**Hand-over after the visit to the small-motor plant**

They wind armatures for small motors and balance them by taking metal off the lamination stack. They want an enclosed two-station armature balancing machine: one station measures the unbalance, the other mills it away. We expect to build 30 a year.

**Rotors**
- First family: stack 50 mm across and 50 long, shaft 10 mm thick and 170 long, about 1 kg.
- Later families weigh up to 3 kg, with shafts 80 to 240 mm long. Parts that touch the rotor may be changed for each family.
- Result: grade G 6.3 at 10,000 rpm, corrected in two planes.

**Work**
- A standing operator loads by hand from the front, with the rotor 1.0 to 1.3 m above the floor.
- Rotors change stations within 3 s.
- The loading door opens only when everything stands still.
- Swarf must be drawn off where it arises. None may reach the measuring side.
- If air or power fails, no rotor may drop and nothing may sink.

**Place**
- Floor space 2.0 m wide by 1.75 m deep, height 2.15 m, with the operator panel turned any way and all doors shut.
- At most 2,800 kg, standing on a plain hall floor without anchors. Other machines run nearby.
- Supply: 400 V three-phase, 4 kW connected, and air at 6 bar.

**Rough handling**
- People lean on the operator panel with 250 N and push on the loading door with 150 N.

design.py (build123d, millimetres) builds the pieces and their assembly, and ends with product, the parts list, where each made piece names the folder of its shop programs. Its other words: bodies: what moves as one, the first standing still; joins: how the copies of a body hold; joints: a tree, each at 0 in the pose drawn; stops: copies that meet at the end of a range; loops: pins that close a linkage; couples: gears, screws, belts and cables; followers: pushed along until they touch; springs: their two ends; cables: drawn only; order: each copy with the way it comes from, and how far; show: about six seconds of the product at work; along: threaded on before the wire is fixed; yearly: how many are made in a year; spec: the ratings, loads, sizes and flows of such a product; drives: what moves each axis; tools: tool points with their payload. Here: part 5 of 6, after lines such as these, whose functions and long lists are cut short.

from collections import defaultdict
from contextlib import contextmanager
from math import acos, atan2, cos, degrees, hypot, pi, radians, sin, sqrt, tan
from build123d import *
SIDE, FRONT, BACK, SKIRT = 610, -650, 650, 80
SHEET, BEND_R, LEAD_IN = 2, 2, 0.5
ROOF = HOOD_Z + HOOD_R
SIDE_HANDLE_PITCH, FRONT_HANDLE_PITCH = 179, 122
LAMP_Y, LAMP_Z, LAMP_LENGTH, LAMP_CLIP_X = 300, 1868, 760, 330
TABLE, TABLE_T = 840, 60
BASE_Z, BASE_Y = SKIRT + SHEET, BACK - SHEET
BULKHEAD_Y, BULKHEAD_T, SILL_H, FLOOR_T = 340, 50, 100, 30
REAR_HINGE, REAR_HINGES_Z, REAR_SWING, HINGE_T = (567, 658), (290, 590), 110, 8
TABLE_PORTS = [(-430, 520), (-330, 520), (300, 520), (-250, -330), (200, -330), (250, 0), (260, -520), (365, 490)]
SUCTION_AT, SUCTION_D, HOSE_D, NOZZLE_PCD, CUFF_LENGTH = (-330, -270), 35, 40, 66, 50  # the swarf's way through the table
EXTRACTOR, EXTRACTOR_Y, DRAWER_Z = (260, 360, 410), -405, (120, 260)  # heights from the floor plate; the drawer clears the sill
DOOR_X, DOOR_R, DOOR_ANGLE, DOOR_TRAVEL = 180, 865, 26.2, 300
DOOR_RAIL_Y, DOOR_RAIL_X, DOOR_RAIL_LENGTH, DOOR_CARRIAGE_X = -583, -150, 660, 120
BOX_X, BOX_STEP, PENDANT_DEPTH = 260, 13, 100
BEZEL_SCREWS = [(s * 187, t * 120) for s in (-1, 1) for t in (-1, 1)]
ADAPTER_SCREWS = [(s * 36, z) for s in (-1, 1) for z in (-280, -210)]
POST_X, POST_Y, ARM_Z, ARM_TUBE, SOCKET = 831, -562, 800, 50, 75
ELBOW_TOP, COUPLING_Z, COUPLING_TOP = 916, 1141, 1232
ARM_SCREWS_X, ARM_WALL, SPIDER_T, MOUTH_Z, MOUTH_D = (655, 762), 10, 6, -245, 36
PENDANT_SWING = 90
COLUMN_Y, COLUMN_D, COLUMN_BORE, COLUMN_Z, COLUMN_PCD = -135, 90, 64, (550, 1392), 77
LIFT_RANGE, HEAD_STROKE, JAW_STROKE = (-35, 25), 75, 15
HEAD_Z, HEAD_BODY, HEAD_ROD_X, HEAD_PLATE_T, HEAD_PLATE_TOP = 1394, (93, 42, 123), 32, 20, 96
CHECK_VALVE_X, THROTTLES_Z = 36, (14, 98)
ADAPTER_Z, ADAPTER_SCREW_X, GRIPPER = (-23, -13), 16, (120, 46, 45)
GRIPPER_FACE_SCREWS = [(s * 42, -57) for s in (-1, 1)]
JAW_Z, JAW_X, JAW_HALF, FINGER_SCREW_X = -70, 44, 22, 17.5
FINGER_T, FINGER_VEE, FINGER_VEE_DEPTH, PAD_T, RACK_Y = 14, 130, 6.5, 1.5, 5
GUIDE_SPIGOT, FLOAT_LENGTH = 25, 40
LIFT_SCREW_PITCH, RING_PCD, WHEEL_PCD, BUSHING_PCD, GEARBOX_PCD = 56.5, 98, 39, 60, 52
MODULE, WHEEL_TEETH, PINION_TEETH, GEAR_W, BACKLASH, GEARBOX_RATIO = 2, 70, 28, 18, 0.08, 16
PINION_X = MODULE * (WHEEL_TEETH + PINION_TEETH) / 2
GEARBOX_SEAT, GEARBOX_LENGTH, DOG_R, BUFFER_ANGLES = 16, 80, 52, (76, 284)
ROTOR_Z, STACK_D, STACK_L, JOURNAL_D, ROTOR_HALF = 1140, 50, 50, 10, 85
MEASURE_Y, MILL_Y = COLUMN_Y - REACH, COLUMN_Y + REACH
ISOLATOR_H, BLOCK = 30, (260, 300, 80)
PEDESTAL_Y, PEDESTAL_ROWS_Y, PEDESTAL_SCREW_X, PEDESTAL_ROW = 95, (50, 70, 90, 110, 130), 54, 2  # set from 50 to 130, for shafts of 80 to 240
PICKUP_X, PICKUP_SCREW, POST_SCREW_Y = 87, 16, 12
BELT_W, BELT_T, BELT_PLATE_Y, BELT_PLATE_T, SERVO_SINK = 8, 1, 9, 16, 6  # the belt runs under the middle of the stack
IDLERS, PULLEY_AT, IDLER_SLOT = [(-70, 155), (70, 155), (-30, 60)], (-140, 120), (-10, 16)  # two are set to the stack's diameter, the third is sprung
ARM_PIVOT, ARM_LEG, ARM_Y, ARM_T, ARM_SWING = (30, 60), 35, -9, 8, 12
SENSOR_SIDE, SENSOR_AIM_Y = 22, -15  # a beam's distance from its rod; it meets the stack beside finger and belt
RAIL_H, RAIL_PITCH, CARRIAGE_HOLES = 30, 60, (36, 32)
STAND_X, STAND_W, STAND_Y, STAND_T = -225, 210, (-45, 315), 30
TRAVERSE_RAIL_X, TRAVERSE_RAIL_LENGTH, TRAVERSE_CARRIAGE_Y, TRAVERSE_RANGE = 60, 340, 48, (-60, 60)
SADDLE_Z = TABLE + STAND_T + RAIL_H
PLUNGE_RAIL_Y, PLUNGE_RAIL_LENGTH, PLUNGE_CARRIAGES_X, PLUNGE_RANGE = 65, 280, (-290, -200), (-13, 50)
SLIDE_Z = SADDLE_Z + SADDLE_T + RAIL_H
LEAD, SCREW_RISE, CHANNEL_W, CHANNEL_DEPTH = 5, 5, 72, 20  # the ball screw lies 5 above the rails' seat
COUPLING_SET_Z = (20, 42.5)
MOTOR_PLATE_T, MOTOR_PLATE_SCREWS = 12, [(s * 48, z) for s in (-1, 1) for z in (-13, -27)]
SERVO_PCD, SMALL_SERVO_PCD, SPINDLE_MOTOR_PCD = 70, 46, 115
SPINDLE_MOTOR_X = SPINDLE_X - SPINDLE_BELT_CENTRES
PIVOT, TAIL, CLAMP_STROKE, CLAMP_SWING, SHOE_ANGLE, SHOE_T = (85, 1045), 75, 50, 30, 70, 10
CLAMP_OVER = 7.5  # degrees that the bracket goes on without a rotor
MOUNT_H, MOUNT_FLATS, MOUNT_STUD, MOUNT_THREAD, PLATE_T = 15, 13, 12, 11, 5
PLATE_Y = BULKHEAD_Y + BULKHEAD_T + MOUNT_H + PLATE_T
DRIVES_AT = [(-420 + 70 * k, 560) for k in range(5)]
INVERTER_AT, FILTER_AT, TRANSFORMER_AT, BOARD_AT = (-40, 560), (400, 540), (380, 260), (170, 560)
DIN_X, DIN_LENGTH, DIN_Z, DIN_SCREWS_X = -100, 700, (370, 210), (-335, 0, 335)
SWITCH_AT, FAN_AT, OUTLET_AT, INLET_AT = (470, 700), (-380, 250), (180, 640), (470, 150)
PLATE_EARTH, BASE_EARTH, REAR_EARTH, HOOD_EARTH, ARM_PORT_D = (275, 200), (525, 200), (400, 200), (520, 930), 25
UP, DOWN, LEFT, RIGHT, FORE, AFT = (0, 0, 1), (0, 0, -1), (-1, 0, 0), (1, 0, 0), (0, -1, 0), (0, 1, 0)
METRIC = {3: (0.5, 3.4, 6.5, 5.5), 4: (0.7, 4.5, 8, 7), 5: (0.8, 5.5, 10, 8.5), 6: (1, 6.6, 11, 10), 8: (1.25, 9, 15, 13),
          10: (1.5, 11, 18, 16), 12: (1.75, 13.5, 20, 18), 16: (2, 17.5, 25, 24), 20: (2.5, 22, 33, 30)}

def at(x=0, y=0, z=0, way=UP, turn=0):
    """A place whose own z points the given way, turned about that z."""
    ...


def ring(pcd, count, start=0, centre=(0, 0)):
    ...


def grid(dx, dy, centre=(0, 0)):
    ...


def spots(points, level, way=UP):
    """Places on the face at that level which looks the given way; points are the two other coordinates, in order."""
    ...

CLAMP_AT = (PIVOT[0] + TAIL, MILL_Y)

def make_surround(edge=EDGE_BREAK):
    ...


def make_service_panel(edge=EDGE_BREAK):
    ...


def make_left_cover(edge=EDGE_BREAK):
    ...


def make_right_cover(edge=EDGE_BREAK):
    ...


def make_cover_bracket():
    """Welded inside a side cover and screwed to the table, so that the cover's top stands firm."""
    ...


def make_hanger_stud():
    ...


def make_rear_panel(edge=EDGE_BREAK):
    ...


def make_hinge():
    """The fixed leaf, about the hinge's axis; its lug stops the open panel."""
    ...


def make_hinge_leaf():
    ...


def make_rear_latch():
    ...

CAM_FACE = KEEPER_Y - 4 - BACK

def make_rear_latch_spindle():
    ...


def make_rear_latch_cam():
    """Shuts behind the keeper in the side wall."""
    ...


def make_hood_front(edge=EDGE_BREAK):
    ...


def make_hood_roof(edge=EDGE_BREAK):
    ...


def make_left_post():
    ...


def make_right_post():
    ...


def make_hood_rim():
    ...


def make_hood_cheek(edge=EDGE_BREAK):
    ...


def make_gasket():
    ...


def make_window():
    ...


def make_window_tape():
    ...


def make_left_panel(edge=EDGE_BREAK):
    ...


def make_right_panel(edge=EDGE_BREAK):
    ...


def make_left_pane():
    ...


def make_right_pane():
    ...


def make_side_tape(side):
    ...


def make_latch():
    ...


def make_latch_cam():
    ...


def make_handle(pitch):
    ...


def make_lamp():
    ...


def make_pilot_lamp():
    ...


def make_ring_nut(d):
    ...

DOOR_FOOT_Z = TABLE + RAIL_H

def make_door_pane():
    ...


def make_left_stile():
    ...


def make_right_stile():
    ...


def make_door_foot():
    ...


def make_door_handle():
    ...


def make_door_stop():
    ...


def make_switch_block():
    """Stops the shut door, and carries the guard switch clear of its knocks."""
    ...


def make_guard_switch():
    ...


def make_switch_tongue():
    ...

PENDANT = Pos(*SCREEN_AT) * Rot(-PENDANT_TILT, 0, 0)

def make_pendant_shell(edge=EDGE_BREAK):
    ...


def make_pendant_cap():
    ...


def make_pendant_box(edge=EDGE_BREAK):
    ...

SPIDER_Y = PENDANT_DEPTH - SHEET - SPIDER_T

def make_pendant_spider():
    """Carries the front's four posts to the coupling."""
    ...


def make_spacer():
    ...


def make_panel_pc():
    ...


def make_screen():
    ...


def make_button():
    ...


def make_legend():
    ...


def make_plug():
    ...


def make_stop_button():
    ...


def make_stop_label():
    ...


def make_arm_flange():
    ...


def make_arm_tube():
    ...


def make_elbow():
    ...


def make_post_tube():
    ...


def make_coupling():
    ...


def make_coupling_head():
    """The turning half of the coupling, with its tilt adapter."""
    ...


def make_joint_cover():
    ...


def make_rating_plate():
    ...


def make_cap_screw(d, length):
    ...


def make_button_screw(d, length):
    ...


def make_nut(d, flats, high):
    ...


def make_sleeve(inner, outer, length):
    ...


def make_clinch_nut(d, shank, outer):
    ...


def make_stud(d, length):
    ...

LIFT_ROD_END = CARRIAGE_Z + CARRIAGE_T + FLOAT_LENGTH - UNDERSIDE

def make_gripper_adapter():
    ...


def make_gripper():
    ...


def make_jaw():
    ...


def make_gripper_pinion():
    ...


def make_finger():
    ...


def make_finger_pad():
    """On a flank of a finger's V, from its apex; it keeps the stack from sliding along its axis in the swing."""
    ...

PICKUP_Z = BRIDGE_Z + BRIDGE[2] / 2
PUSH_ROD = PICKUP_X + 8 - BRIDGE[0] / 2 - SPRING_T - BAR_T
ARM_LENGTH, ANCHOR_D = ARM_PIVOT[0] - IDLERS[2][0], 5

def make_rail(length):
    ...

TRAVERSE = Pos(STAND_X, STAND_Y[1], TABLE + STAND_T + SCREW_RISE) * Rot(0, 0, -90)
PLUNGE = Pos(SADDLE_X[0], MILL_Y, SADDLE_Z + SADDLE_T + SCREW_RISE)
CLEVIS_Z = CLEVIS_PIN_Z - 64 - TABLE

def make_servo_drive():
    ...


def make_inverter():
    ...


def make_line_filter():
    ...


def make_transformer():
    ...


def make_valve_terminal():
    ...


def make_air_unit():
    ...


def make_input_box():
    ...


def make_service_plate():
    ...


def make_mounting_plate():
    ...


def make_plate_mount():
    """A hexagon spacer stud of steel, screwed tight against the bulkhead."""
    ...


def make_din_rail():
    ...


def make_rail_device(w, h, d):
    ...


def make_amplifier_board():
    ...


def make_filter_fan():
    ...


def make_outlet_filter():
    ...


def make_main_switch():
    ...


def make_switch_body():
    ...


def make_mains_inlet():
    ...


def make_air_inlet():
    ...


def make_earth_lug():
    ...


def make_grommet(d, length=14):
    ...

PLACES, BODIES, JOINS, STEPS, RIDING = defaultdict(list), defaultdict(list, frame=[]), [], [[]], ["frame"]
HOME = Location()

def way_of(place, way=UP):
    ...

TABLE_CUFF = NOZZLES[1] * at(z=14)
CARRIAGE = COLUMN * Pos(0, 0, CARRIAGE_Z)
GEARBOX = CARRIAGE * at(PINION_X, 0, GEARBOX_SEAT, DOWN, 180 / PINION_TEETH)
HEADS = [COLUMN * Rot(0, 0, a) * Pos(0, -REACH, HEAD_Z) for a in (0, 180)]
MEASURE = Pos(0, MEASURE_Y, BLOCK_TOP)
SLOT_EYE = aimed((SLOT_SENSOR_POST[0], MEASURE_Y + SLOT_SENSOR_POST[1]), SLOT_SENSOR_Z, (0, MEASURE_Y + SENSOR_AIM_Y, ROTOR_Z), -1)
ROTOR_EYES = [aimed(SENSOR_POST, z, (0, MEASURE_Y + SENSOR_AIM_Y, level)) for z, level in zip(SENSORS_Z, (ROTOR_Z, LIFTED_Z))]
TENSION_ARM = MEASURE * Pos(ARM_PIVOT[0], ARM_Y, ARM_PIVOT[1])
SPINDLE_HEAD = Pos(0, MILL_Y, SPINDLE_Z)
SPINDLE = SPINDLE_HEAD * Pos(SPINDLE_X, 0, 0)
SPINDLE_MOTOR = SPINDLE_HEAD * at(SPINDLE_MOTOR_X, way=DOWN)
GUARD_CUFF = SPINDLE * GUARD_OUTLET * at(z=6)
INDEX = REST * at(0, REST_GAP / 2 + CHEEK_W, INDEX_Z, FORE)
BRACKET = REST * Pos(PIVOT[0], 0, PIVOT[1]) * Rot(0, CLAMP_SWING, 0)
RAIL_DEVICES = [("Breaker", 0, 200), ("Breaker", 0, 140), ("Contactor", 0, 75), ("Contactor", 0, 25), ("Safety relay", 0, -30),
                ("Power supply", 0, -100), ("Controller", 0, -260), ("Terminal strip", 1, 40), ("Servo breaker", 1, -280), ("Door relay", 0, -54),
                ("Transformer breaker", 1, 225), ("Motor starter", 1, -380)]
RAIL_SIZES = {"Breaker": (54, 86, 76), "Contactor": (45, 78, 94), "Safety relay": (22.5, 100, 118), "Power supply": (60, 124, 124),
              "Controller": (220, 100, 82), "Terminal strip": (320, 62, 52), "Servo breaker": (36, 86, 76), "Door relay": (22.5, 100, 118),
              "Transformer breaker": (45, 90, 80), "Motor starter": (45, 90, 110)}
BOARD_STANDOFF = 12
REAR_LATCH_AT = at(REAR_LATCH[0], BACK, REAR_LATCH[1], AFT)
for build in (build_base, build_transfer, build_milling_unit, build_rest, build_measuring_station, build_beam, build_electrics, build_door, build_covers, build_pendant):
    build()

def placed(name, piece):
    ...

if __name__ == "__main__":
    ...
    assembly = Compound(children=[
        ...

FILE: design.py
        *placed("Gripper adapter", make_gripper_adapter()),  # Gripper adapter
        *placed("Screw M6x12", make_cap_screw(6, 12)),  # Screw M6x12
        *placed("Gripper", make_gripper()),  # Gripper
        *placed("Gripper pinion", make_gripper_pinion()),  # Gripper pinion
        *placed("Jaw", make_jaw()),  # Jaw
        *placed("Screw M4x45", make_cap_screw(4, 45)),  # Screw M4x45
        *placed("Button screw M4x8", make_button_screw(4, 8)),  # Button screw M4x8
        *placed("Finger", make_finger()),  # Finger
        *placed("Finger pad", make_finger_pad()),  # Finger pad
        *placed("Screw M5x50", make_cap_screw(5, 50)),  # Screw M5x50
        *placed("Toothed washer", make_sleeve(5.3, 10, 0.6)),  # Toothed washer
        *placed("Earth lug", make_earth_lug()),  # Earth lug
        *placed("Button screw M5x8", make_button_screw(5, 8)),  # Button screw M5x8
        *placed("Plate mount", make_plate_mount()),  # Plate mount
        *placed("Mounting plate", make_mounting_plate()),  # Mounting plate
        *placed("Standoff", make_sleeve(3, 4.2, BOARD_STANDOFF)),  # Standoff
        *placed("Amplifier board", make_amplifier_board()),  # Amplifier board
        *placed("Button screw M3x6", make_button_screw(3, 6)),  # Button screw M3x6
        *placed("DIN rail", make_din_rail()),  # DIN rail
        *placed("Button screw M5x6", make_button_screw(5, 6)),  # Button screw M5x6
        *placed("Servo drive", make_servo_drive()),  # Servo drive
        *placed("Inverter", make_inverter()),  # Inverter
        *placed("Line filter", make_line_filter()),  # Line filter
        *placed("Transformer", make_transformer()),  # Transformer
        *placed("Breaker", make_rail_device(*RAIL_SIZES["Breaker"])),  # Breaker
        *placed("Contactor", make_rail_device(*RAIL_SIZES["Contactor"])),  # Contactor
        *placed("Safety relay", make_rail_device(*RAIL_SIZES["Safety relay"])),  # Safety relay
        *placed("Power supply", make_rail_device(*RAIL_SIZES["Power supply"])),  # Power supply
        *placed("Controller", make_rail_device(*RAIL_SIZES["Controller"])),  # Controller
        *placed("Terminal strip", make_rail_device(*RAIL_SIZES["Terminal strip"])),  # Terminal strip
        *placed("Servo breaker", make_rail_device(*RAIL_SIZES["Servo breaker"])),  # Servo breaker
        *placed("Door relay", make_rail_device(*RAIL_SIZES["Door relay"])),  # Door relay
        *placed("Transformer breaker", make_rail_device(*RAIL_SIZES["Transformer breaker"])),  # Transformer breaker
        *placed("Motor starter", make_rail_device(*RAIL_SIZES["Motor starter"])),  # Motor starter
        *placed("Screw M8x16", make_cap_screw(8, 16)),  # Screw M8x16
        *placed("Service plate", make_service_plate()),  # Service plate
        *placed("Valve terminal", make_valve_terminal()),  # Valve terminal
        *placed("Air unit", make_air_unit()),  # Air unit
        *placed("Input box", make_input_box()),  # Input box
        *placed("Door rail", make_rail(DOOR_RAIL_LENGTH)),  # Door rail
        *placed("Door foot", make_door_foot()),  # Door foot
        *placed("Left stile", make_left_stile()),  # Left stile
        *placed("Right stile", make_right_stile()),  # Right stile
        *placed("Button screw M6x25", make_button_screw(6, 25)),  # Button screw M6x25
        *placed("Door pane", make_door_pane()),  # Door pane
        *placed("Door stop", make_door_stop()),  # Door stop
        *placed("Switch block", make_switch_block()),  # Switch block
        *placed("Guard switch", make_guard_switch()),  # Guard switch
        *placed("Switch tongue", make_switch_tongue()),  # Switch tongue
        *placed("Left cover", make_left_cover()),  # Left cover
        *placed("Cover bracket", make_cover_bracket()),  # Cover bracket
        *placed("Button screw M6x12", make_button_screw(6, 12)),  # Button screw M6x12
        *placed("Right cover", make_right_cover()),  # Right cover
        *placed("Hood front", make_hood_front()),  # Hood front
        *placed("Hood roof", make_hood_roof()),  # Hood roof
        *placed("Hood rim", make_hood_rim()),  # Hood rim
        *placed("Hood cheek", make_hood_cheek()),  # Hood cheek
        *placed("Gasket", make_gasket()),  # Gasket
        *placed("Left post", make_left_post()),  # Left post
        *placed("Nut M5", make_nut(5, 8, 4.7)),  # Nut M5
        *placed("Right post", make_right_post()),  # Right post
        *placed("Window tape", make_window_tape()),  # Window tape
        *placed("Window", make_window()),  # Window
        *placed("Lamp", make_lamp()),  # Lamp
        *placed("Button screw M6x20", make_button_screw(6, 20)),  # Button screw M6x20
        *placed("Air inlet", make_air_inlet()),  # Air inlet
        *placed("Ring nut M16", make_ring_nut(16)),  # Ring nut M16
        *placed("Left panel", make_left_panel()),  # Left panel
        *placed("Hanger stud", make_hanger_stud()),  # Hanger stud
        *placed("Left tape", make_side_tape(-1)),  # Left tape
        *placed("Left pane", make_left_pane()),  # Left pane
        *placed("Side handle", make_handle(SIDE_HANDLE_PITCH)),  # Side handle
        *placed("Latch", make_latch()),  # Latch
        *placed("Latch cam", make_latch_cam()),  # Latch cam
        *placed("Right panel", make_right_panel()),  # Right panel
        *placed("Right tape", make_side_tape(1)),  # Right tape
        *placed("Right pane", make_right_pane()),  # Right pane
        *placed("Door handle", make_door_handle()),  # Door handle
        *placed("Surround", make_surround()),  # Surround
        *placed("Clinch nut M5", make_clinch_nut(5, 6.4, 8.7)),  # Clinch nut M5
        *placed("Pilot lamp", make_pilot_lamp()),  # Pilot lamp
        *placed("Black screw M6x12", make_button_screw(6, 12)),  # Black screw M6x12
        *placed("Arm grommet", make_grommet(ARM_PORT_D)),  # Arm grommet
        *placed("Service panel", make_service_panel()),  # Service panel
        *placed("Front handle", make_handle(FRONT_HANDLE_PITCH)),  # Front handle
        *placed("Black screw M5x8", make_button_screw(5, 8)),  # Black screw M5x8
        *placed("Rear panel", make_rear_panel()),  # Rear panel
        *placed("Clinch nut M4", make_clinch_nut(4, 5.4, 7.9)),  # Clinch nut M4
        *placed("Filter fan", make_filter_fan()),  # Filter fan
        *placed("Outlet filter", make_outlet_filter()),  # Outlet filter
        *placed("Main switch", make_main_switch()),  # Main switch
        *placed("Ring nut M22", make_ring_nut(22)),  # Ring nut M22
        *placed("Switch body", make_switch_body()),  # Switch body
        *placed("Mains inlet", make_mains_inlet()),  # Mains inlet
        *placed("Ring nut M25", make_ring_nut(25)),  # Ring nut M25
        *placed("Hinge", make_hinge()),  # Hinge
        *placed("Hinge leaf", make_hinge_leaf()),  # Hinge leaf
        *placed("Rear latch", make_rear_latch()),  # Rear latch
        *placed("Rear latch spindle", make_rear_latch_spindle()),  # Rear latch spindle
        *placed("Rear latch cam", make_rear_latch_cam()),  # Rear latch cam
        *placed("Button screw M5x20", make_button_screw(5, 20)),  # Button screw M5x20
        *placed("Arm flange", make_arm_flange()),  # Arm flange
        *placed("Screw M8x30", make_cap_screw(8, 30)),  # Screw M8x30
        *placed("Arm tube", make_arm_tube()),  # Arm tube
        *placed("Joint cover", make_joint_cover()),  # Joint cover
        *placed("Rating plate", make_rating_plate()),  # Rating plate
        *placed("Elbow", make_elbow()),  # Elbow
        *placed("Post tube", make_post_tube()),  # Post tube
        *placed("Bright screw M6x16", make_cap_screw(6, 16)),  # Bright screw M6x16
        *placed("Coupling", make_coupling()),  # Coupling
        *placed("Coupling head", make_coupling_head()),  # Coupling head
        *placed("Pendant box", make_pendant_box()),  # Pendant box
        *placed("Pendant spider", make_pendant_spider()),  # Pendant spider
        *placed("Pendant grommet", make_grommet(MOUTH_D, SPIDER_T + SHEET)),  # Pendant grommet
        *placed("Pendant shell", make_pendant_shell()),  # Pendant shell
        *placed("Pendant cap", make_pendant_cap()),  # Pendant cap
        *placed("Stud", make_stud(6, 12)),  # Stud
        *placed("Spacer", make_spacer()),  # Spacer
        *placed("Panel PC", make_panel_pc()),  # Panel PC
        *placed("Screen", make_screen()),  # Screen
        *placed("Blanking plug", make_plug()),  # Blanking plug
        *placed("Legend", make_legend()),  # Legend
        *placed("White button", make_button()),  # White button
        *placed("Clear button", make_button()),  # Clear button
        *placed("Stop label", make_stop_label()),  # Stop label
        *placed("Stop button", make_stop_button()),  # Stop button
        *placed("Black button", make_button()),  # Black button
        *placed("Green button", make_button()),  # Green button
        *placed("Blue button", make_button()),  # Blue button
    ])


# ================================================================ pieces
LIGHT, DARK, BLACK_STEEL, ALU, BLACK_ALU = "#cdd1ce paint", "#383c3b paint", "blackened steel", "aluminium", "#1b1d1c paint"
S235, DC01, C45, CRMO, IRON, AL6061, AL5052 = ("mild steel S235", "steel DC01", "steel C45", "alloy steel 42CrMo4", "cast iron", "aluminium 6061-T6", "aluminium 5052-H32")
MADE = [
    (S235, "#7c8280 paint", ["Side wall", "Bulkhead", "Sill", "Floor plate", "Table"]),
    (S235, BLACK_STEEL, ["Spring foot", "Clamp bar", "Motor plate", "Nut block", "Spindle head", "Rest", "Bearing ring", "Door stop",
                         "Stop block", "Nut bar", "Jack block"]),
    (S235, "zinc steel", ["Mounting plate", "Pendant spider", "Left stile", "Right stile"]),
    (S235, LIGHT, ["Service plate"]),
    (DC01, DARK, ["Surround", "Pendant box"]),
    (DC01, BLACK_ALU, ["Guard lid", "Way cover"]),
    (DC01, LIGHT, ["Service panel", "Left cover", "Right cover", "Rear panel", "Hood front", "Hood roof", "Hood rim", "Hood cheek", "Pendant shell", "Pendant cap",
                   "Cover bracket", "Left post", "Right post"]),
    (DC01, "#c2c1c0 paint", ["Left panel", "Right panel"]),
    ("PC", "clear", ["Window", "Door pane", "Right pane"]),
    ("PC", "#d3d8d6 plastic", ["Left pane"]),
    (AL5052, ALU, ["Rating plate"]),
    (AL6061, ALU, ["Door foot", "Switch block", "Carriage", "Beam seat", "Head plate", "Bridge", "Support", "Pickup post", "Index hub", "Hose nozzle"]),
    (AL6061, "#1d1f20 aluminium", ["Gripper adapter", "Belt plate", "Idler", "Tension arm", "Drive pulley"]),
    ("aluminium 6063-T6", ALU, ["Beam"]),
    ("aluminium 6063-T6", "#b9bbba paint", ["Arm tube", "Post tube"]),
    ("PA12", "#0c0e0d paint", ["Joint cover", "Cutter guard"]),
    (C45, BLACK_STEEL, ["Collar", "Journal", "Spindle housing", "Spindle cap", "Outer spacer", "Inner spacer", "Arbor ring", "Arm pivot"]),
    (C45, "chrome", ["Column"]),
    ("hardened shaft steel", "steel", ["Guide rod"]),
    (CRMO, BLACK_STEEL, ["Swivel wheel", "Pinion", "Finger", "Spindle", "Rest cheek", "Clamp bracket", "Clamp shoe"]),
    (IRON, "#262927 paint", ["Measuring block", "Milling stand", "Saddle", "Slide"]),
    ("stainless spring steel 301", "stainless steel", ["Leaf spring"]),
    ("spring steel", "steel", ["Belt spring"]),
    ("stainless steel 304", "stainless steel", ["Axial stop", "Stack stop", "Rear stack stop", "Short rod", "Middle rod", "Long rod"]),
    ("acetal (POM)", "white plastic", ["Vee insert"]),
    ("FR4", "green plastic", ["Amplifier board"]),
]
pieces = {name: {"folder": name.lower().replace(" ", "_"), "material": material, "finish": finish} for material, finish, names in MADE for name in names}
pieces["Leaf spring"]["flexible"] = True


def threads(d, places, depth, male=False, pitch=None):
    """Threads that run from these places inward."""
    return [{"male": male, "d": d, "pitch": pitch or METRIC[d][0], "from": list(p.position), "to": list((p * Pos(0, 0, -depth)).position)} for p in places]


def buy(name, sold_as, finish, grams=None, material=None, *thread_lists, **more):
    pieces[name] = {"bought": sold_as, "finish": finish, **({"grams": grams} if grams else {}), **({"material": material} if material else {}), **more}
    if thread_lists:
        pieces[name]["threads"] = [t for some in thread_lists for t in some]


STANDARDS = {"Screw": ("ISO4762", BLACK_STEEL), "Bright screw": ("ISO4762", "stainless steel"), "Button screw": ("ISO7380", "stainless steel"),
             "Black screw": ("ISO7380", BLACK_STEEL), "Set screw": ("ISO4026", BLACK_STEEL), "Dowel": ("ISO2338", "steel"), "Washer": ("ISO7089", "zinc steel"),
             "Clinch nut": ("CLINCH", "zinc steel"), "Nut": ("ISO4032", "zinc steel"), "Nylon nut": ("ISO7040", "zinc steel"), "Insert": ("INSERT", "brass")}
for name in PLACES:
    kind, _, size = name.rpartition(" ")
    if kind in STANDARDS and name not in pieces:
        buy(name, f"{STANDARDS[kind][0]} {size}", STANDARDS[kind][1])
for name in ("Short rod", "Middle rod", "Long rod"):
    pieces[name]["threads"] = threads(10, [at(z=7)], 23, True)

BLACK, GREY, ARM_GREY, STEEL, PLASTIC = "black plastic", "#9a9e9f plastic", "#b9bbba paint", "steel", "PA6-GF30"
buy("Nut M20", "ISO4035 M20", "zinc steel")
buy("Nut M10", "ISO4035 M10", "zinc steel")
buy("Limiter", "spacer sleeve 6.4 x 8.5 x 3.5", "zinc steel", 0.6, STEEL)
buy("Stud", "weld stud M6 x 12", STEEL, 3, STEEL, threads(6, [at(z=12)], 12, True))
buy("Standoff", "STANDOFF M3x12", "zinc steel")
buy("Foot", "levelling foot M20 x 90, pad 66, 15 kN", BLACK_STEEL, 480, STEEL, threads(20, [at(z=120)], 88, True))
buy("Grommet", "membrane cable entry 50, sealing round each cable, IP65", "black rubber", 22, "rubber")
buy("Pendant grommet", "open cable grommet 36", "black rubber", 9, "rubber")
buy("Arm grommet", "open cable grommet 25", "black rubber", 7, "rubber")
buy("Latch", "quarter-turn latch housing M22, square insert", "chrome", 45, "zinc", threads(22, [HOME], 26, True, 1.5))
buy("Latch cam", "latch cam 44 with its nut M22", "zinc steel", 35, STEEL, threads(22, [HOME], 10, pitch=1.5))
LATCH = "quarter-turn latch M22 with square insert"
buy("Rear latch", LATCH, "chrome", 30, "zinc", threads(22, [HOME], 17, True, 1.5))
buy("Rear latch spindle", LATCH, "chrome", 18, "zinc", threads(5, [at(z=CAM_FACE - 3.5, way=DOWN)], 13))
buy("Rear latch cam", "latch cam 35 with square hole 8", "zinc steel", 22, STEEL)
buy("Hinge", "screw-on hinge 60 high, with a stop at 110 degrees", BLACK_STEEL, 95, STEEL)
buy("Hinge leaf", pieces["Hinge"]["bought"], BLACK_STEEL, 190, STEEL)
buy("Hanger stud", "keyhole weld pin 12 x 6.5, head 16", STEEL, 9, STEEL)
buy("Gasket", "self-adhesive foam strip 8 x 3", "black rubber", 15, "foam")
for name, pitch in (("Side handle", SIDE_HANDLE_PITCH), ("Front handle", FRONT_HANDLE_PITCH)):
    buy(name, f"bridge handle, centres {pitch}, M6 inserts", BLACK, 110, PLASTIC, threads(6, spots([(-pitch / 2, 0), (pitch / 2, 0)], 0, DOWN), 14))
buy("Door handle", "bow handle, centres 88, counterbored for M4", BLACK, 20, PLASTIC)
buy("Lamp", "LED machine tube lamp 24 V 18 W, 760 long, with two brackets", "white plastic", 620, "PC", threads(6, spots([(-LAMP_CLIP_X, 0), (LAMP_CLIP_X, 0)], ROOF - SHEET - LAMP_Z), 20))
buy("Pilot lamp", "pilot lamp 16 mm, 24 V, red", "#5a1518 plastic", 12, "PC", threads(16, [HOME], 20, True, 1))
buy("Air inlet", "bulkhead fitting M16, G1/4 to 8 mm tube", "nickel brass", 40, "brass", threads(16, [HOME], 12, True, 1))
buy("Mains inlet", "mains inlet connector M25, 400 V 20 A, four poles, keyed", GREY, 45, "PA6-GF30 V0", threads(25, [HOME], 12, True, 1.5))
buy("Earth lug", "earth ring lug M5 for 4 mm2", "zinc steel", 2, "copper")
buy("Toothed washer", "toothed lock washer DIN 6798 A 5.3", "zinc steel", 0.3, STEEL)
for d, pitch in ((16, 1), (22, 1.5), (25, 1.5)):
    buy(f"Ring nut M{d}", f"panel ring nut M{d}", BLACK, 3, PLASTIC, threads(d, [at(z=6)], 6, pitch=pitch))
buy("Guard switch", "guard-locking safety switch 24 V, two channels", "#b01c18 plastic", 450, PLASTIC)
buy("Switch tongue", "actuator tongue for the guard lock", "stainless steel", 28, STEEL)
for name, grams in (("Window tape", 70), ("Left tape", 45), ("Right tape", 45)):
    buy(name, "acrylic glazing tape 1.5 thick, adhesive on both sides", "#8d9190 rubber", grams, "rubber")

PANEL_THREAD = threads(22, [HOME], 12, True, 1.5)
for name, colour in (("White", "#eef2ff"), ("Clear", "#a9abab"), ("Black", "#141615"), ("Green", "#168a46"), ("Blue", "#1f5fc4")):
    buy(name + " button", f"push button 22 mm, 24 V, {name.lower()}", colour + " plastic", 35, "PC", PANEL_THREAD)
buy("Blanking plug", "blanking plug 22 mm", "#a3a5a6 plastic", 6, "PA6", PANEL_THREAD)
buy("Stop button", "emergency stop 22 mm, two break contacts, 24 V", "#8f1420 plastic", 70, "PC", PANEL_THREAD)
buy("Stop label", "emergency stop disc 60", "#e8a820 plastic", 3, "PC")
buy("Legend", "legend holder 30 x 52", "#2a2c2c plastic", 2, "PA6")
buy("Panel PC", "touch panel PC 15 inch, 24 V 60 W", "#101211 plastic", 5200, ALU, threads(4, spots(BEZEL_SCREWS, 0, AFT), 6.5))
buy("Screen", pieces["Panel PC"]["bought"], "#bdbfba plastic", 500, "glass")
buy("Spacer", "hexagon spacer M6 x 90", "zinc steel", 70, STEEL, threads(6, [at(z=SPIDER_Y - SHEET), at(way=DOWN)], 14))
buy("Arm flange", "support arm wall flange for 50 x 50 tube", ARM_GREY, 800, ALU)
buy("Elbow", "support arm elbow for 50 x 50 tube", ARM_GREY, 1300, ALU)
COUPLING = "support arm swivel coupling with friction brake and tilt adapter"
buy("Coupling", COUPLING, ARM_GREY, 1300, ALU)
buy("Coupling head", COUPLING, ARM_GREY, 1700, ALU,
    threads(6, [Pos(-POST_X, -POST_Y, -COUPLING_TOP) * PENDANT * at(x, PENDANT_DEPTH, z, FORE) for x, z in ADAPTER_SCREWS], 14))

MOTOR = "#1b1d1c paint"
for name, sold_as, grams, shaft_grams in (("Servo", "AC servo motor 230 V 400 W, 1.27 Nm, 3000 rpm, absolute encoder", 950, 350),
                                          ("Brake servo", "AC servo motor 230 V 400 W, 1.27 Nm, 3000 rpm, absolute encoder, 24 V brake", 1450, 350),
                                          ("Index servo", "AC servo motor 230 V 100 W, 0.32 Nm, 3000 rpm, encoder", 400, 120),
                                          ("Spindle motor", "AC spindle motor 400 V 1.5 kW, 4.8 Nm, 3000 rpm, with thermistor", 7000, 800)):
    buy(name, sold_as, MOTOR, grams, ALU)
    buy(name + " shaft", sold_as, STEEL, shaft_grams, STEEL)
pieces["Spindle motor shaft"]["threads"] = threads(5, [at(z=50)], 14)
REDUCER = "planetary gearbox size 60, 16:1, low backlash"
buy("Gearbox", REDUCER, ALU, 700, STEEL, threads(5, spots(ring(GEARBOX_PCD, 4, 45), 0), 10), threads(5, spots(ring(SERVO_PCD, 4, 45), -GEARBOX_LENGTH, DOWN), 12))
buy("Gearbox output", REDUCER, STEEL, 330, STEEL, threads(5, [at(z=35)], 14))
buy("Gearbox input", REDUCER, STEEL, 70, STEEL)
buy("Small end washer", "shaft end washer 5.3 x 22 x 3", "zinc steel", 8, STEEL)
buy("End washer", "shaft end washer 8.4 x 30 x 4", BLACK_STEEL, 20, STEEL)
buy("Key", "parallel key DIN 6885 A 6 x 6 x 16", STEEL, 4, STEEL)
for name, sold_as, grams in (("Swivel bearing", "angular-contact ball bearing 7010, sealed, matched", 130), ("Spindle bearing", "angular-contact ball bearing 7205, sealed, matched", 65)):
    buy(name + " inner", sold_as, STEEL, grams, STEEL)
    buy(name + " outer", sold_as, STEEL, grams, STEEL)
buy("Idler bearing inner", "BEARING 608", STEEL)
buy("Idler bearing outer", "BEARING 608", STEEL)
buy("Idler spacer", "spacer sleeve 8.2 x 12 x 5.5", "zinc steel", 3, STEEL)
buy("Column bush", "bronze bush 90 x 100 x 50", "bronze", 650, "bronze")
buy("Pivot bush", "bronze bush 16 x 20 x 18", "bronze", 17, "bronze")
buy("Arm bush", "bronze bush 12 x 16 x 8", "bronze", 6, "bronze")
buy("Spring anchor", "spring anchor pin M5 with eye", "zinc steel", 3, STEEL, threads(ANCHOR_D, [HOME], 7, True))
buy("Wiper", "rod wiper 90 x 100 x 8", "black rubber", 20, "rubber NBR")
buy("Ball bushing", "flanged linear ball bushing LMF30", STEEL, 470, STEEL)
buy("Swing buffer", "polyurethane buffer 12 x 10", "#c98a1e plastic", 2, "TPU")
buy("Buffer", "polyurethane stop buffer 10 x 8 with stud M4", "#c98a1e plastic", 3, STEEL, threads(4, [HOME], 8, True))
LIFTER = "compact air cylinder 63 x 60, cushioned, with rod lock and two switches"
buy("Lift cylinder", LIFTER, ALU, 1900, ALU, threads(8, spots(grid(LIFT_SCREW_PITCH, LIFT_SCREW_PITCH), 0), 22))
buy("Lift rod", LIFTER, "chrome", 650, STEEL, threads(10, [at(z=LIFT_ROD_END, way=DOWN)], 24))
buy("Floating joint", "self-aligning rod coupler M10", "zinc steel", 150, STEEL, threads(10, [at(z=FLOAT_LENGTH + 18)], 18, True), threads(10, [at(way=DOWN)], 24))
GUIDED = "guided air cylinder 25 x 75 with two switches"
buy("Head cylinder", GUIDED, ALU, 950, ALU, threads(5, spots([(0, z) for z in THROTTLES_Z], HEAD_BODY[0] / 2, RIGHT), 5.5))
buy("Head switch", GUIDED, BLACK, 0.5, PLASTIC)
buy("Head slide", GUIDED, "chrome", 850, STEEL, threads(6, spots([(-ADAPTER_SCREW_X, 0), (ADAPTER_SCREW_X, 0)], -3), 10))
buy("Throttle", "one-way flow control elbow M5", "nickel brass", 12, "brass", threads(5, [HOME], 4, True))
buy("Check valve", "piloted check valve, three push-in ports, stud M6", ALU, 46, ALU, threads(6, [HOME], 8, True))
buy("Check valve cap", pieces["Check valve"]["bought"], BLACK, 2, PLASTIC)
GRIP = "rack-and-pinion air gripper cylinder, 15 mm a jaw, 250 N, spring-held, two switches"
buy("Gripper", GRIP, "#9c9e9d paint", 750, ALU, threads(4, spots(GRIPPER_FACE_SCREWS, -GRIPPER[1] / 2, FORE), 9))
buy("Jaw", GRIP, BLACK_STEEL, 130, STEEL, threads(4, spots([(JAW_X + s * FINGER_SCREW_X, 0) for s in (-1, 1)], JAW_Z, DOWN), 9))
buy("Gripper pinion", GRIP, STEEL, 5, STEEL)
buy("Finger pad", "gripper pad, nitrile 12 x 14 x 1.5", "black rubber", 0.3, "rubber NBR")
buy("Slot nut", "slot nut 8, M6", "zinc steel", 10, STEEL, threads(6, [at(z=6.4)], 7.9))
CLAMPER = "compact air cylinder 80 x 50 with two switches"
buy("Clamp cylinder", CLAMPER, ALU, 1500, ALU)
buy("Clamp rod", CLAMPER, "chrome", 600, STEEL, threads(16, [at(z=CLEVIS_Z + 24)], 24, True, 1.5))
buy("Clevis pin", "headed hinge pin 16 x 32, hardened, grooved", STEEL, 65, STEEL)
buy("Pivot pin", "headed hinge pin 16 x 51, hardened, grooved", STEEL, 95, STEEL)
buy("E-clip", "DIN6799 12", BLACK_STEEL)
buy("Clevis", "rod clevis DIN 71752 G16 x 32", "zinc steel", 290, STEEL, threads(16, [at(way=DOWN)], 32, pitch=1.5))

buy("Armature", "wound armature, stack 50 x 50", "#3b3a38 paint", 1050, STEEL)
buy("Isolator", "rubber-metal isolator 40 x 30, M8", "black rubber", 75, STEEL, threads(8, [HOME], 16, True), threads(8, [at(z=ISOLATOR_H)], 12))
buy("Plate mount", "steel hexagon spacer stud M8 x 15, male and female, 13 across flats", "zinc steel", 17, STEEL,
    threads(8, [HOME], MOUNT_STUD, True), threads(8, [at(z=MOUNT_H)], MOUNT_THREAD))
buy("Pickup", "moving-coil vibration pickup with push rod M4", "stainless steel", 240, STEEL, threads(4, [at(z=-PUSH_ROD)], 4, True))
buy("Sensor", "laser distance sensor 24 V with a taught switching point", "white plastic", 30, "PC")
buy("Sensor clamp", "sensor clamp for a rod of 10, tapped M4", ALU, 18, ALU, threads(4, [at(0, SENSOR_SIDE - 6, 0, AFT)], 10))
buy("Touch sensor", "acoustic cutter-contact sensor 24 V, stud M6", "stainless steel", 70, STEEL, threads(6, [HOME], 9, True))
buy("Measuring belt", "endless flat belt 8 x 1", "#2f5d3a rubber", 8, "rubber")
buy("Spindle belt", "toothed belt HTD 565-5M-15", "black rubber", 30, "rubber")
buy("Spindle pulley", "toothed pulley HTD 56-5M-15, bore 20, keyed", ALU, 370, ALU)
buy("Motor pulley", "toothed pulley HTD 20-5M-15, bore 16, keyed", STEEL, 105, STEEL)
buy("Cutter", "carbide-tipped side milling cutter 100 x 6 x 22", STEEL, 310, STEEL)
buy("Index tyre", "soft polyurethane tyre 44 x 30 x 8", "#c98a1e rubber", 8, "rubber")
buy("Sight plug", "rubber push-in plug 20", "black rubber", 1.8, "rubber")
buy("Chip extractor", "chip extractor 400 V 0.55 kW, 150 m3/h, with filter, thermal switch and drawer", "#7c8280 paint", 26000, STEEL)
buy("Swarf bin", pieces["Chip extractor"]["bought"], "#7c8280 paint", 2200, STEEL)
buy("Swarf hose", "antistatic polyurethane suction hose 40", "#8d9190 rubber", 110, "TPU")
buy("Hose cuff", "push-on cuff for a suction hose 40", "black rubber", 40, "rubber")
buy("Hose clip", "worm-drive hose clip 40 to 60", "stainless steel", 20, STEEL)
for name, length in (("Door rail", DOOR_RAIL_LENGTH), ("Traverse rail", TRAVERSE_RAIL_LENGTH), ("Plunge rail", PLUNGE_RAIL_LENGTH)):
    buy(name, f"ball guide rail size 20, {length} long", STEEL, round(2.21 * length), STEEL)
buy("Runner", "ball guide runner block size 20, sealed", STEEL, 300, STEEL, threads(5, spots(grid(*CARRIAGE_HOLES), RAIL_H), 8))
buy("Ball screw", "ball screw 16 x 5 with flange nut, machined end", STEEL, 400, STEEL, threads(12, [at(50, way=RIGHT)], 13, True, 1))
buy("Ball nut", pieces["Ball screw"]["bought"], STEEL, 190, STEEL)
buy("Thrust unit", "fixed bearing unit BK12, paired angular-contact bearings", BLACK_STEEL, 340, STEEL)
buy("Thrust sleeve", pieces["Thrust unit"]["bought"], STEEL, 50, STEEL)
buy("Lock nut", "precision lock nut M12 x 1", BLACK_STEEL, 18, STEEL, threads(12, [at(z=12)], 12, pitch=1))
buy("Jaw coupling", "backlash-free jaw coupling 14 keyed to 10, with set screws", ALU, 60, ALU, threads(4, spots([(0, z) for z in COUPLING_SET_Z], 16, AFT), 9))

for name, sold_as, finish, grams in (
        ("Servo drive", "servo drive 230 V 400 W, 2.8 A, 8.5 A peak, safe torque off, brake output", "#2c2f31 plastic", 1100),
        ("Inverter", "frequency inverter 400 V 1.5 kW, 4.1 A, safe torque off", "#2c2f31 plastic", 1900),
        ("Line filter", "three-phase line filter 400 V 16 A", "zinc steel", 1300),
        ("Transformer", "transformer 400 V to 230 V, 1.6 kVA", "#4b4f4c paint", 15000),
        ("Breaker", "three-pole circuit breaker 400 V 10 A, curve D", "#d9dad5 plastic", 360),
        ("Transformer breaker", "transformer protection breaker 400 V, set to 4 A", "#d9dad5 plastic", 330),
        ("Servo breaker", "two-pole circuit breaker 230 V 6 A, curve C", "#d9dad5 plastic", 240),
        ("Motor starter", "motor starter 400 V with overload relay 1.6 A, coil 24 V", GREY, 480),
        ("Contactor", "contactor 400 V 12 A, coil 24 V with suppressor", GREY, 420),
        ("Safety relay", "two-channel safety relay 24 V with delayed contacts and monitored reset", "#e3c41c plastic", 190),
        ("Door relay", "two-channel guard relay 24 V with standstill input and lock output", "#e3c41c plastic", 190),
        ("Power supply", "three-phase power supply 400 V to 24 V 10 A", ALU, 900),
        ("Controller", "motion PLC 24 V with inputs, outputs and field bus", "#4a5560 plastic", 850),
        ("Terminal strip", "terminal blocks 400 V 32 A with earth terminals and 24 V fuses", GREY, 600),
        ("Valve terminal", "valve terminal 24 V, seven 5/2 valves, silencers, field bus", "#e4e5e2 plastic", 1300),
        ("Air unit", "filter regulator G1/4 with gauge, pressure switch and 24 V dump valve", "#6f7472 plastic", 800),
        ("Input box", "sensor input box 24 V, eight sockets", "#c4cbc4 plastic", 350),
        ("Filter fan", "filter fan 24 V 5 W, 55 m3/h", LIGHT, 650),
        ("Outlet filter", "outlet filter 152", LIGHT, 160)):
    buy(name, sold_as, finish, grams, "PC-ABS V0")
buy("DIN rail", "top-hat rail 35 x 7.5", "zinc steel", 230, STEEL)
buy("Main switch", "main switch 400 V 25 A, three poles, lockable", "#b01c18 plastic", 70, "PA6-GF30 V0", PANEL_THREAD)
buy("Switch body", pieces["Main switch"]["bought"], GREY, 150, "PA6-GF30 V0")


# ================================================================ axes
def joint(name, kind, base, origin, axis, travel=None, **more):
    return {"name": name, "type": kind, "on": base, "moves": name, "at": list(origin), "axis": list(axis), **({"range": list(travel)} if travel else {}), **more}


def drive(name, fixed, moving, rated, peak, speed, **more):
    return {"joint": name, "by": [fixed, moving], "rated": rated, "peak": peak, "speed": speed, **more}


def couple(follows, leader, *between, **more):
    return {"follows": follows, "drive": leader, "between": list(between), **more}


def stops(name, travel, *between):
    return [{"joint": name, "at": end, "between": list(between)} for end in travel]


# Fingers, V inserts, rest cheeks, stack stops and shoe are change parts; those drawn suit a stack of 50 x 50 on a shaft of 10.
# Every screw on a piece that turns or shakes goes in with medium thread locker.
joints = [
    joint("lift", "slide", "frame", (0, COLUMN_Y, TABLE), UP, LIFT_RANGE),
    joint("swivel", "hinge", "lift", CARRIAGE.position, UP, (0, 180)),
    joint("pinion", "hinge", "lift", GEARBOX.position, UP),
    joint("swivel motor", "hinge", "lift", (GEARBOX * Pos(0, 0, -GEARBOX_LENGTH)).position, UP),
    joint("spin", "hinge", "frame", (MEASURE * Pos(PULLEY_AT[0], 0, PULLEY_AT[1])).position, AFT),
    joint("measured rotor", "hinge", "frame", (0, MEASURE_Y, ROTOR_Z), AFT, lifts_off=True),
    joint("tension arm", "hinge", "frame", TENSION_ARM.position, AFT, (-ARM_SWING, ARM_SWING)),
    *(joint(f"idler {k}", "hinge", "tension arm" if k == 3 else "frame", (MEASURE * Pos(x, 0, z)).position, AFT) for k, (x, z) in enumerate(IDLERS, 1)),
    joint("traverse", "slide", "frame", (STAND_X, MILL_Y, SADDLE_Z), FORE, TRAVERSE_RANGE),
    joint("traverse screw", "hinge", "frame", TRAVERSE.position, FORE),
    joint("plunge", "slide", "traverse", (STAND_X, MILL_Y, SLIDE_Z), RIGHT, PLUNGE_RANGE),
    joint("plunge screw", "hinge", "traverse", PLUNGE.position, RIGHT),
    joint("spindle", "hinge", "plunge", SPINDLE.position, UP),
    joint("spindle motor", "hinge", "plunge", SPINDLE_MOTOR.position, UP),
    joint("clamp", "slide", "frame", (*CLAMP_AT, TABLE + 100), UP, (0, CLAMP_STROKE)),
    joint("bracket", "hinge", "frame", BRACKET.position, FORE, (0, CLAMP_SWING + CLAMP_OVER)),
    joint("index", "hinge", "frame", INDEX.position, AFT),
    joint("milled rotor", "hinge", "frame", (0, MILL_Y, ROTOR_Z), AFT, lifts_off=True),
    joint("door", "slide", "frame", (0, DOOR_RAIL_Y, DOOR_FOOT_Z), LEFT, (0, DOOR_TRAVEL)),
    joint("pendant", "hinge", "frame", (POST_X, POST_Y, COUPLING_TOP), UP, (0, PENDANT_SWING), holds_by=["Coupling-1", "Coupling head-1"]),
    joint("rear panel", "hinge", "frame", (*REAR_HINGE, REAR_HINGES_Z[0]), DOWN, (0, REAR_SWING), after={"rear latch": 90}, holds_by="hand"),
    joint("rear latch", "hinge", "rear panel", REAR_LATCH_AT.position, AFT, (0, 90), holds_by="hand"),
]
couples = [
    couple("pinion", "swivel", "Pinion-1", "Swivel wheel-1", ratio=-WHEEL_TEETH / PINION_TEETH),
    couple("swivel motor", "pinion", "Gearbox input-1", "Gearbox output-1", ratio=GEARBOX_RATIO, unit=True),
    couple("traverse screw", "traverse", "Ball screw-1", "Ball nut-1", ratio=-360 / LEAD, unit=True),
    couple("plunge screw", "plunge", "Ball screw-2", "Ball nut-2", ratio=-360 / LEAD, unit=True),
    couple("spindle motor", "spindle", "Motor pulley-1", "Spindle pulley-1", belt="Spindle belt-1"),
    couple("measured rotor", "spin", "Armature-2", "Drive pulley-1", belt="Measuring belt-1", crossed=True),
    *(couple(f"idler {k}", "spin", f"Idler-{k}", "Drive pulley-1", belt="Measuring belt-1") for k in (1, 2, 3)),
    couple("milled rotor", "index", "Armature-1", "Index tyre-1", friction=True),
]
# Air at 6 bar. Clamp: 3,000 N x 75 / 112 = 2,000 N at the shoe.
# Swivel: 1.27 Nm x 40 x 0.9. Screws: 1.27 Nm x 2 pi x 0.9 / 5 mm. Spindle: 4.8 Nm x 2.8 x 0.95, or 250 N at the teeth; it cuts at 480 rpm, 150 m/min.
drives = [
    drive("lift", "Lift cylinder-1", "Lift rod-1", 1680, 1680, 250, brake=True),
    drive("swivel", "Brake servo-1", "Brake servo shaft-1", 45, 110, 360, brake=True),
    drive("spin", "Servo-2", "Servo shaft-2", 1.27, 3.8, 9000),
    drive("traverse", "Servo-1", "Servo shaft-1", 1400, 4000, 150),
    drive("plunge", "Brake servo-2", "Brake servo shaft-2", 1400, 4000, 150, brake=True),
    drive("spindle", "Spindle motor-1", "Spindle motor shaft-1", 12.7, 19, 6400),
    drive("clamp", "Clamp cylinder-1", "Clamp rod-1", 3000, 3000, 130),
    drive("index", "Index servo-1", "Index servo shaft-1", 0.32, 0.95, 1000),
]
ARM_STOP = next(name for name in BODIES["tension arm"] if name.startswith("Screw"))
end_stops = [*stops("lift", LIFT_RANGE, "Lift rod-1", "Lift cylinder-1"), *stops("clamp", (0, CLAMP_STROKE), "Clamp rod-1", "Clamp cylinder-1"),
             *stops("traverse", TRAVERSE_RANGE[:1], "Nut block-1", "Buffer-1"), *stops("traverse", TRAVERSE_RANGE[1:], "Nut block-1", "Buffer-3"),
             *stops("plunge", PLUNGE_RANGE[:1], "Nut block-2", "Buffer-5"), *stops("plunge", PLUNGE_RANGE[1:], "Nut block-2", "Buffer-7"),
             *stops("door", (0,), "Door foot-1", "Switch block-1"), *stops("door", (DOOR_TRAVEL,), "Door foot-1", "Door stop-1"),
             *stops("pendant", (0, PENDANT_SWING), "Coupling head-1", "Coupling-1"), *stops("tension arm", (-ARM_SWING, ARM_SWING), ARM_STOP, "Belt plate-1"),
             *stops("rear panel", (0,), "Rear panel-1", "Side wall-1"), *stops("rear panel", (REAR_SWING,), "Hinge leaf-1", "Hinge-1"),
             *stops("rear latch", (0, 90), "Rear latch spindle-1", "Rear latch-1")]
for k, head in enumerate(HEADS, 1):
    joints.append(joint(f"head {k}", "slide", "swivel", head.position, DOWN, (0, HEAD_STROKE)))
    drives += [drive(f"head {k}", f"Head cylinder-{k}", f"Head slide-{k}", 225, 290, 300), drive(f"jaw {k}a", f"Gripper-{k}", f"Jaw-{2 * k - 1}", 250, 250, 75)]
    joints.append(joint(f"jaw pinion {k}", "hinge", f"head {k}", (head * Pos(0, 0, JAW_Z + 28)).position, UP))
    couples += [couple(f"jaw pinion {k}", f"jaw {k}a", f"Gripper pinion-{k}", f"Jaw-{2 * k - 1}", ratio=degrees(1 / RACK_Y), unit=True),
                couple(f"jaw {k}b", f"jaw pinion {k}", f"Jaw-{2 * k}", f"Gripper pinion-{k}", ratio=radians(RACK_Y), unit=True)]
    end_stops += stops(f"head {k}", (0, HEAD_STROKE), f"Head slide-{k}", f"Head cylinder-{k}")
    for n, (side, way) in enumerate((("a", LEFT), ("b", RIGHT)), 2 * k - 1):
        joints.append(joint(f"jaw {k}{side}", "slide", f"head {k}", (head * Pos(0, 0, JAW_Z)).position, way_of(head, way), (0, JAW_STROKE)))
        end_stops += stops(f"jaw {k}{side}", (0, JAW_STROKE), f"Jaw-{n}", f"Gripper-{k}")

# Rails:  400 V 3~ and earth, 10 A: mains inlet - main switch - line filter - breaker 1 - contactors 1 and 2 in series - inverter (4.1 A),
#         transformer breaker (4 A) and motor starter (1.4 A). Nothing needs a neutral.
#         230 V, 6 A: transformer, one side earthed - servo breaker - the five servo drives (2.8 A each, 8.5 A peak; two at most work at once).
#         24 V, 10 A: breaker 2 - power supply - fused terminal strip - controller, both relays, drives and brakes, valves, sensors, board, lamps, fan, pendant.
#         Air, 6 bar: inlet - air unit - valve terminal.
# Earth: the inlet's earth pin to the terminal strip; from there to the mounting plate, the base, the rear panel, the hood and the transformer.
# Servo drives 1 to 5: plunge, traverse, spin, swivel, index; one hybrid cable each (4 x 0.75, encoder, and brake for 1 and 4).
# Inverter: spindle motor and its thermistor, 4 x 1.5 shielded. Motor starter: chip extractor, 4 x 1; its coil goes to the controller.
# Pickups: shielded pairs to the amplifier board, whose outputs go to the controller. Slot, rotor and contact sensors: leads to the controller.
# The index servo turns the rotor until the milling station's slot sensor has counted the slots to the cut.
# Switches of the cylinders and grippers: input box, then field bus.
# Valves 1 to 7: head 1, gripper 1, head 2, gripper 2 (four tubes to each end of the beam, through the column), lift, rod lock, clamp.
# Each check valve takes its pilot air from the cylinder's other line; with the air dumped, the heads and the clamp stay as they are.
# Guard switch: two channels to the door relay, which unlocks at standstill and then cuts only the drives' torque and the valves' coils; mains and air stay on.
# Emergency stop: two channels to the safety relay. The drives brake at once; 1.5 s later it drops both contactors, the door relay and the dump valve.
# The blue button resets it, through two more cores of the stop button's cable.
# Fan, tube lamp and pilot lamp: terminal strip. The leads of the rear panel hang in loops beside its hinges.
cables = []
POWER, MOTOR_LEAD, SIGNAL, AIR, PALE_AIR, EARTH = "black rubber", "#d9731a rubber", "#1d1f1e rubber", "#5b9bc0 plastic", "#dfe3e0 plastic", "#7fae2a plastic"


def lead(d, finish, *way):
    """A cable along these corners, each rounded; a body's name among them holds for the corners that follow."""
    body, corners = "frame", []
    for item in way:
        if isinstance(item, str):
            body = item
        else:
            corners.append((body, Vector(item)))
    runs = [(b - a).normalized() for (_, a), (_, b) in zip(corners, corners[1:])]
    through = [(*corners[0], runs[0])]
    for (body, p), a, b in zip(corners[1:], runs, runs[1:]):
        back = 3.4 * d * tan(radians(a.get_angle(b)) / 2)
        through += [(body, p - a * back, a), (body, p + b * back, b)]
    through.append((*corners[-1], runs[-1]))
    cables.append({"d": d, "finish": finish, "through": [[body, [round(v, 2) for v in p], [round(v, 4) for v in run]] for body, p, run in through]})


def spot(place, x=0, y=0, z=0):
    return tuple((place * Pos(x, y, z)).position)


def port(k, dx, dy, top, low):
    """Down through a grommet of the table."""
    return [(TABLE_PORTS[k][0] + dx, TABLE_PORTS[k][1] + dy, z) for z in (top, low)]


def drive_plug(k, z, plug=25, dx=2):
    """From a height behind the drives into a plug of one of them."""
    (x, level), y = [*DRIVES_AT, INVERTER_AT][k], PLATE_Y + 184
    return [(x + dx, y + 32, z), (x + dx, y + 32, level + plug), (x + dx, y, level + plug)]


def rail_terminal(k, dx, z, y=PLATE_Y + 36):
    """From a height into the top or the underside of a device on the rails."""
    name, row, x = RAIL_DEVICES[k]
    return [(x + dx, y, z), (x + dx, y, DIN_Z[row] + RAIL_SIZES[name][1] / 2 * (1 if z > DIN_Z[row] else -1))]


def to_rear(k, dx, dy, top, x, z):
    """Down a grommet, under the table and through a notch of the bulkhead."""
    way = port(k, dx, dy, top, z)
    return [*way, (x, way[1][1], z), (x, PLATE_Y + 40, z)]


def to_rail(x, z, k, dx, y, level):
    """On from the notch, behind the drives and down to a device on the rails."""
    return [(x, y, z), (x, y, level), (RAIL_DEVICES[k][2] + dx, y, level), *rail_terminal(k, dx, level)]


BREAKER, CONTACTOR, RELAY, SUPPLY, PLC, STRIP, SERVO_BREAKER, DOOR_RELAY, TRANSFORMER_BREAKER, STARTER = 0, 2, *range(4, 12)
# motors
socket = spot(PLUNGE, -MOTOR_PLATE_T - 129, 0, 42)
lead(8, MOTOR_LEAD, "traverse", socket, (*socket[:2], 1120), (-545, 250, 1210), "frame", (-460, 440, 1210), *port(0, -8, 0, 1120, 700), *drive_plug(0, 700))
socket = spot(TRAVERSE, -MOTOR_PLATE_T - 94, 0, 42)
lead(8, MOTOR_LEAD, socket, (*socket[:2], 990), *port(1, 0, 0, 990, 700), *drive_plug(1, 700))
socket = spot(MEASURE, PULLEY_AT[0] - 42, BELT_PLATE_Y + BELT_PLATE_T - SERVO_SINK + 94, PULLEY_AT[1])
lead(8, MOTOR_LEAD, socket, (-250, socket[1], socket[2]), *to_rear(3, 0, 8, 1020, -400, 745)[:-1], (-400, 470, 745), (-278, 470, 745), *drive_plug(2, 745))
socket = spot(CARRIAGE, PINION_X, -42, GEARBOX_SEAT + GEARBOX_LENGTH + 129)
lead(8, MOTOR_LEAD, "lift", socket, (socket[0], -250, socket[2]), (socket[0], -270, 560), "frame", (-110, -270, 560),
     (-200, -270, 725), (-360, -130, 725), (-360, 450, 725), (-208, 450, 725), *drive_plug(3, 725))
socket = spot(INDEX, 32, 0, -64)
lead(6, MOTOR_LEAD, socket, (100, *socket[1:]), (100, 320, 1000), *port(2, -14, -4, 1000, 760), (-138, 516, 760), *drive_plug(4, 760))
socket = spot(SPINDLE_HEAD, SPINDLE_MOTOR_X, 62, 164)
lead(8, MOTOR_LEAD, "plunge", socket, (socket[0], 270, socket[2]), (-310, 340, 1330), "frame", (-400, 490, 1330), *port(0, 8, 0, 1240, 765), (-422, 580, 765), (-38, 580, 765), *drive_plug(5, 700))
inlet = (SUCTION_AT[0] - 110, EXTRACTOR_Y + EXTRACTOR[1] / 2, 470)
lead(7, POWER, inlet, (inlet[0], -150, inlet[2]), (inlet[0], -150, 708), (inlet[0], 420, 708), (-500, 470, 708), (-500, 470, 125), *rail_terminal(STARTER, 0, 125, 470))

# the suction hose hangs in a bow from the cutter guard to the table
lead(HOSE_D + 6, "#2a2c2c rubber", "plunge", spot(GUARD_CUFF, z=CUFF_LENGTH), spot(GUARD_CUFF, z=CUFF_LENGTH + 40), "frame", (*SUCTION_AT, 1200), spot(TABLE_CUFF, z=CUFF_LENGTH))

# mains, 230 V and 24 V
(gx, gz), (fx, fz), (tx, tz) = INLET_AT, FILTER_AT, TRANSFORMER_AT
lead(13, POWER, "rear panel", (gx, BACK - 22, gz), (gx, 535, gz), (gx, 535, 520), (SWITCH_AT[0] - 10, 600, 620), (SWITCH_AT[0] - 10, 600, SWITCH_AT[1] - 27))
lead(10, POWER, "rear panel", (SWITCH_AT[0] + 10, 605, SWITCH_AT[1] - 27), (SWITCH_AT[0] + 10, 605, 640), (526, 605, 560), (526, 605, 380),
     "frame", (526, 470, 380), (526, 470, 690), (fx, 470, 690), (fx, 470, fz + 100))
lead(5, EARTH, "rear panel", (gx + 9, BACK - 22, gz - 6), (gx + 9, 600, gz - 6), (514, 600, gz - 6), (514, 600, 420), (514, 555, 420),
     "frame", (514, 555, 118), (514, 482, 118), (RAIL_DEVICES[STRIP][2] + 75, 482, 118), *rail_terminal(STRIP, 75, 118))
lead(7, POWER, (fx, 446, fz - 100), (fx, 446, 400), (310, 446, 400), (260, 446, 455), *rail_terminal(BREAKER, 10, 455))
lead(5, POWER, *rail_terminal(BREAKER, -12, 440)[::-1], *rail_terminal(BREAKER + 1, 0, 440))
lead(6, POWER, *rail_terminal(BREAKER, 0, 295)[::-1], *rail_terminal(CONTACTOR, 10, 295))
lead(6, POWER, *rail_terminal(CONTACTOR, 0, 440)[::-1], *rail_terminal(CONTACTOR + 1, 0, 440))
lead(6, POWER, *rail_terminal(CONTACTOR + 1, 10, 283, 465)[::-1], *rail_terminal(TRANSFORMER_BREAKER, 0, 283, 465))
lead(6, POWER, *rail_terminal(TRANSFORMER_BREAKER, 0, 138, 465)[::-1], (tx - 105, 465, 138), (tx - 105, 465, tz), (tx - 75, 465, tz))
lead(4, EARTH, (tx - 55, 520, tz - 35), (tx - 55, 520, 145), (RAIL_DEVICES[STRIP][2] + 90, 520, 145), *rail_terminal(STRIP, 90, 145))
lead(6, POWER, *rail_terminal(CONTACTOR + 1, -16, 295, 460)[::-1], *rail_terminal(STARTER, -8, 295, 460))
lead(4, SIGNAL, rail_terminal(PLC, -105, 290, 430)[1], rail_terminal(STARTER, 15, 290, 430)[1])
lead(6, POWER, *rail_terminal(CONTACTOR + 1, -8, 300, 470)[::-1], (17, 560, 300), *drive_plug(5, 400, -55))
lead(5, POWER, *rail_terminal(BREAKER + 1, 0, 275, 455)[::-1], *rail_terminal(SUPPLY, 15, 275, 455))
lead(7, POWER, (tx, PLATE_Y + 130, tz), (tx, 600, tz), (-262, 600, 285), *rail_terminal(SERVO_BREAKER, 18, 285))
lead(7, POWER, *rail_terminal(SERVO_BREAKER, 0, 138)[::-1], (-470, 446, 138), (-470, 560, 200), (-470, 626, 400), *drive_plug(0, 440, -55, -4))
lead(4, POWER, *rail_terminal(STRIP, -75, 262)[::-1], (-35, 560, 262), *drive_plug(4, 380, -6, -4))
lead(4, SIGNAL, *rail_terminal(DOOR_RELAY, 6, 445, 505)[::-1], (RAIL_DEVICES[DOOR_RELAY][2] + 6, 600, 445), *drive_plug(5, 445, -6, -5))
lead(4, SIGNAL, *rail_terminal(RELAY, 8, 300, 500)[::-1], *rail_terminal(DOOR_RELAY, -6, 300, 500))
lead(4, SIGNAL, *rail_terminal(DOOR_RELAY, 0, 440, 425)[::-1], *rail_terminal(PLC, 100, 440, 425))
lead(4, SIGNAL, rail_terminal(STRIP, -94, 290, 422)[1], rail_terminal(DOOR_RELAY, 0, 290, 422)[1])
for k in range(5):  # from drive to drive: 230 V below; field bus and safe torque off above
    for d, finish, z, last in ((5, POWER, -62, 4), (4, SIGNAL, -15, 5)):
        (a, level), (b, _), y = DRIVES_AT[k], [*DRIVES_AT, INVERTER_AT][k + 1], PLATE_Y + 184
        if k < last:
            lead(d, finish, (a + 6, y, level + z), (a + 6, y + 19, level + z), (b - 2, y + 19, level + z), (b - 2, y, level + z))
lead(4, SIGNAL, *rail_terminal(PLC, -95, 450, 460)[::-1], (-355, 626, 450), *drive_plug(0, 450, -22))
lead(5, POWER, *rail_terminal(SUPPLY, -5, 270, 435)[::-1], *rail_terminal(STRIP, -100, 270, 435))
lead(5, POWER, *rail_terminal(STRIP, -152, 265, 425)[::-1], *rail_terminal(PLC, 90, 265, 425))
lead(4, SIGNAL, *rail_terminal(STRIP, -20, 285, 425)[::-1], *rail_terminal(RELAY, 0, 285, 425))
lead(4, SIGNAL, *rail_terminal(RELAY, 0, 445, 430)[::-1], *rail_terminal(CONTACTOR + 1, -12, 445, 430))
lead(4, SIGNAL, *rail_terminal(RELAY, 6, 458, 460)[::-1], *rail_terminal(CONTACTOR, -12, 458, 460))
lead(4, SIGNAL, "rear panel", (FAN_AT[0] + 62, 640, FAN_AT[1]), (-260, 640, FAN_AT[1]), (-200, 640, 420), (498, 640, 420), (498, 575, 420),
     "frame", (498, 575, 126), (498, 490, 126), (RAIL_DEVICES[STRIP][2] + 60, 490, 126), *rail_terminal(STRIP, 60, 126))
(x, z), y = HOOD_EARTH, BASE_Y - 3.6
lead(4, EARTH, (x, y, z - 18), (x, y, 862), (x, 545, 862), *port(2, 0, 0, 862, 740), (285, 530, 690), (285, 530, 162), *rail_terminal(STRIP, 105, 158))
for (x, z), y, dx, low in ((PLATE_EARTH, PLATE_Y + 3.6, 150, 150), (BASE_EARTH, BULKHEAD_Y + BULKHEAD_T + 3.6, 135, 135)):
    lead(4, EARTH, (x, y, z - 18), (x, y, low), (x, PLATE_Y + 36, low), *rail_terminal(STRIP, dx, low))
(x, z), y = REAR_EARTH, BASE_Y - 3.6
lead(4, EARTH, "rear panel", (x, y, z - 18), (x, y, 122), (506, 630, 122), (506, 630, 430), (506, 540, 430), "frame", (506, 540, 122), (506, PLATE_Y + 36, 122), *rail_terminal(STRIP, 120, 122))

# measuring and sensing
PLUG_Y = PLATE_Y + BOARD_STANDOFF - PLATE_T + 9

for k, y in enumerate((-PEDESTAL_Y, PEDESTAL_Y)):
    end, plug = spot(MEASURE, PICKUP_X + 78, y, PICKUP_Z), (BOARD_AT[0] + 31, PLUG_Y, BOARD_AT[1] + (27, -27)[k])
    lead(4, SIGNAL, end, (195, *end[1:]), *to_rear(4, -5, (-8, 8)[k], 1000, 462 - 8 * k, 760), (270, 470 + 8 * k, 700), (270, 470 + 8 * k, plug[2]), (plug[0], 470 + 8 * k, plug[2]), plug)
lead(4, SIGNAL, (BOARD_AT[0] - 31, PLUG_Y, BOARD_AT[1] + 27), (BOARD_AT[0] - 31, 470, BOARD_AT[1] + 27), (60, 470, 520), (30, 470, 468), *rail_terminal(PLC, 100, 468, 470))
lead(4, POWER, (BOARD_AT[0] - 33, PLUG_Y, BOARD_AT[1] - 27), (BOARD_AT[0] - 33, 505, BOARD_AT[1] - 27), (BOARD_AT[0] - 33, 505, 262), *rail_terminal(STRIP, 97, 262))
from_sensor = lambda eye, back, z: [spot(eye, -14, 0, -8), spot(eye, -back, 0, -8), (*spot(eye, -back, 0, -8)[:2], z)]
for k, (_, eye) in enumerate(ROTOR_EYES):
    lead(3, PALE_AIR, *from_sensor(eye, 30 + 6 * k, 900), *to_rear(3, -6 + 12 * k, -10, 900, -466 + 6 * k, 760)[:-1], *to_rail(-466 + 6 * k, 760, PLC, -80 + 10 * k, 540 + 8 * k, 445))
lead(3, PALE_AIR, *from_sensor(SLOT_EYE[1], 36, 900), *to_rear(4, 8, 0, 900, 446, 760)[:-1],
     (446, 560, 760), (260, 560, 740), *to_rail(260, 740, PLC, 80, 545, 452)[1:])
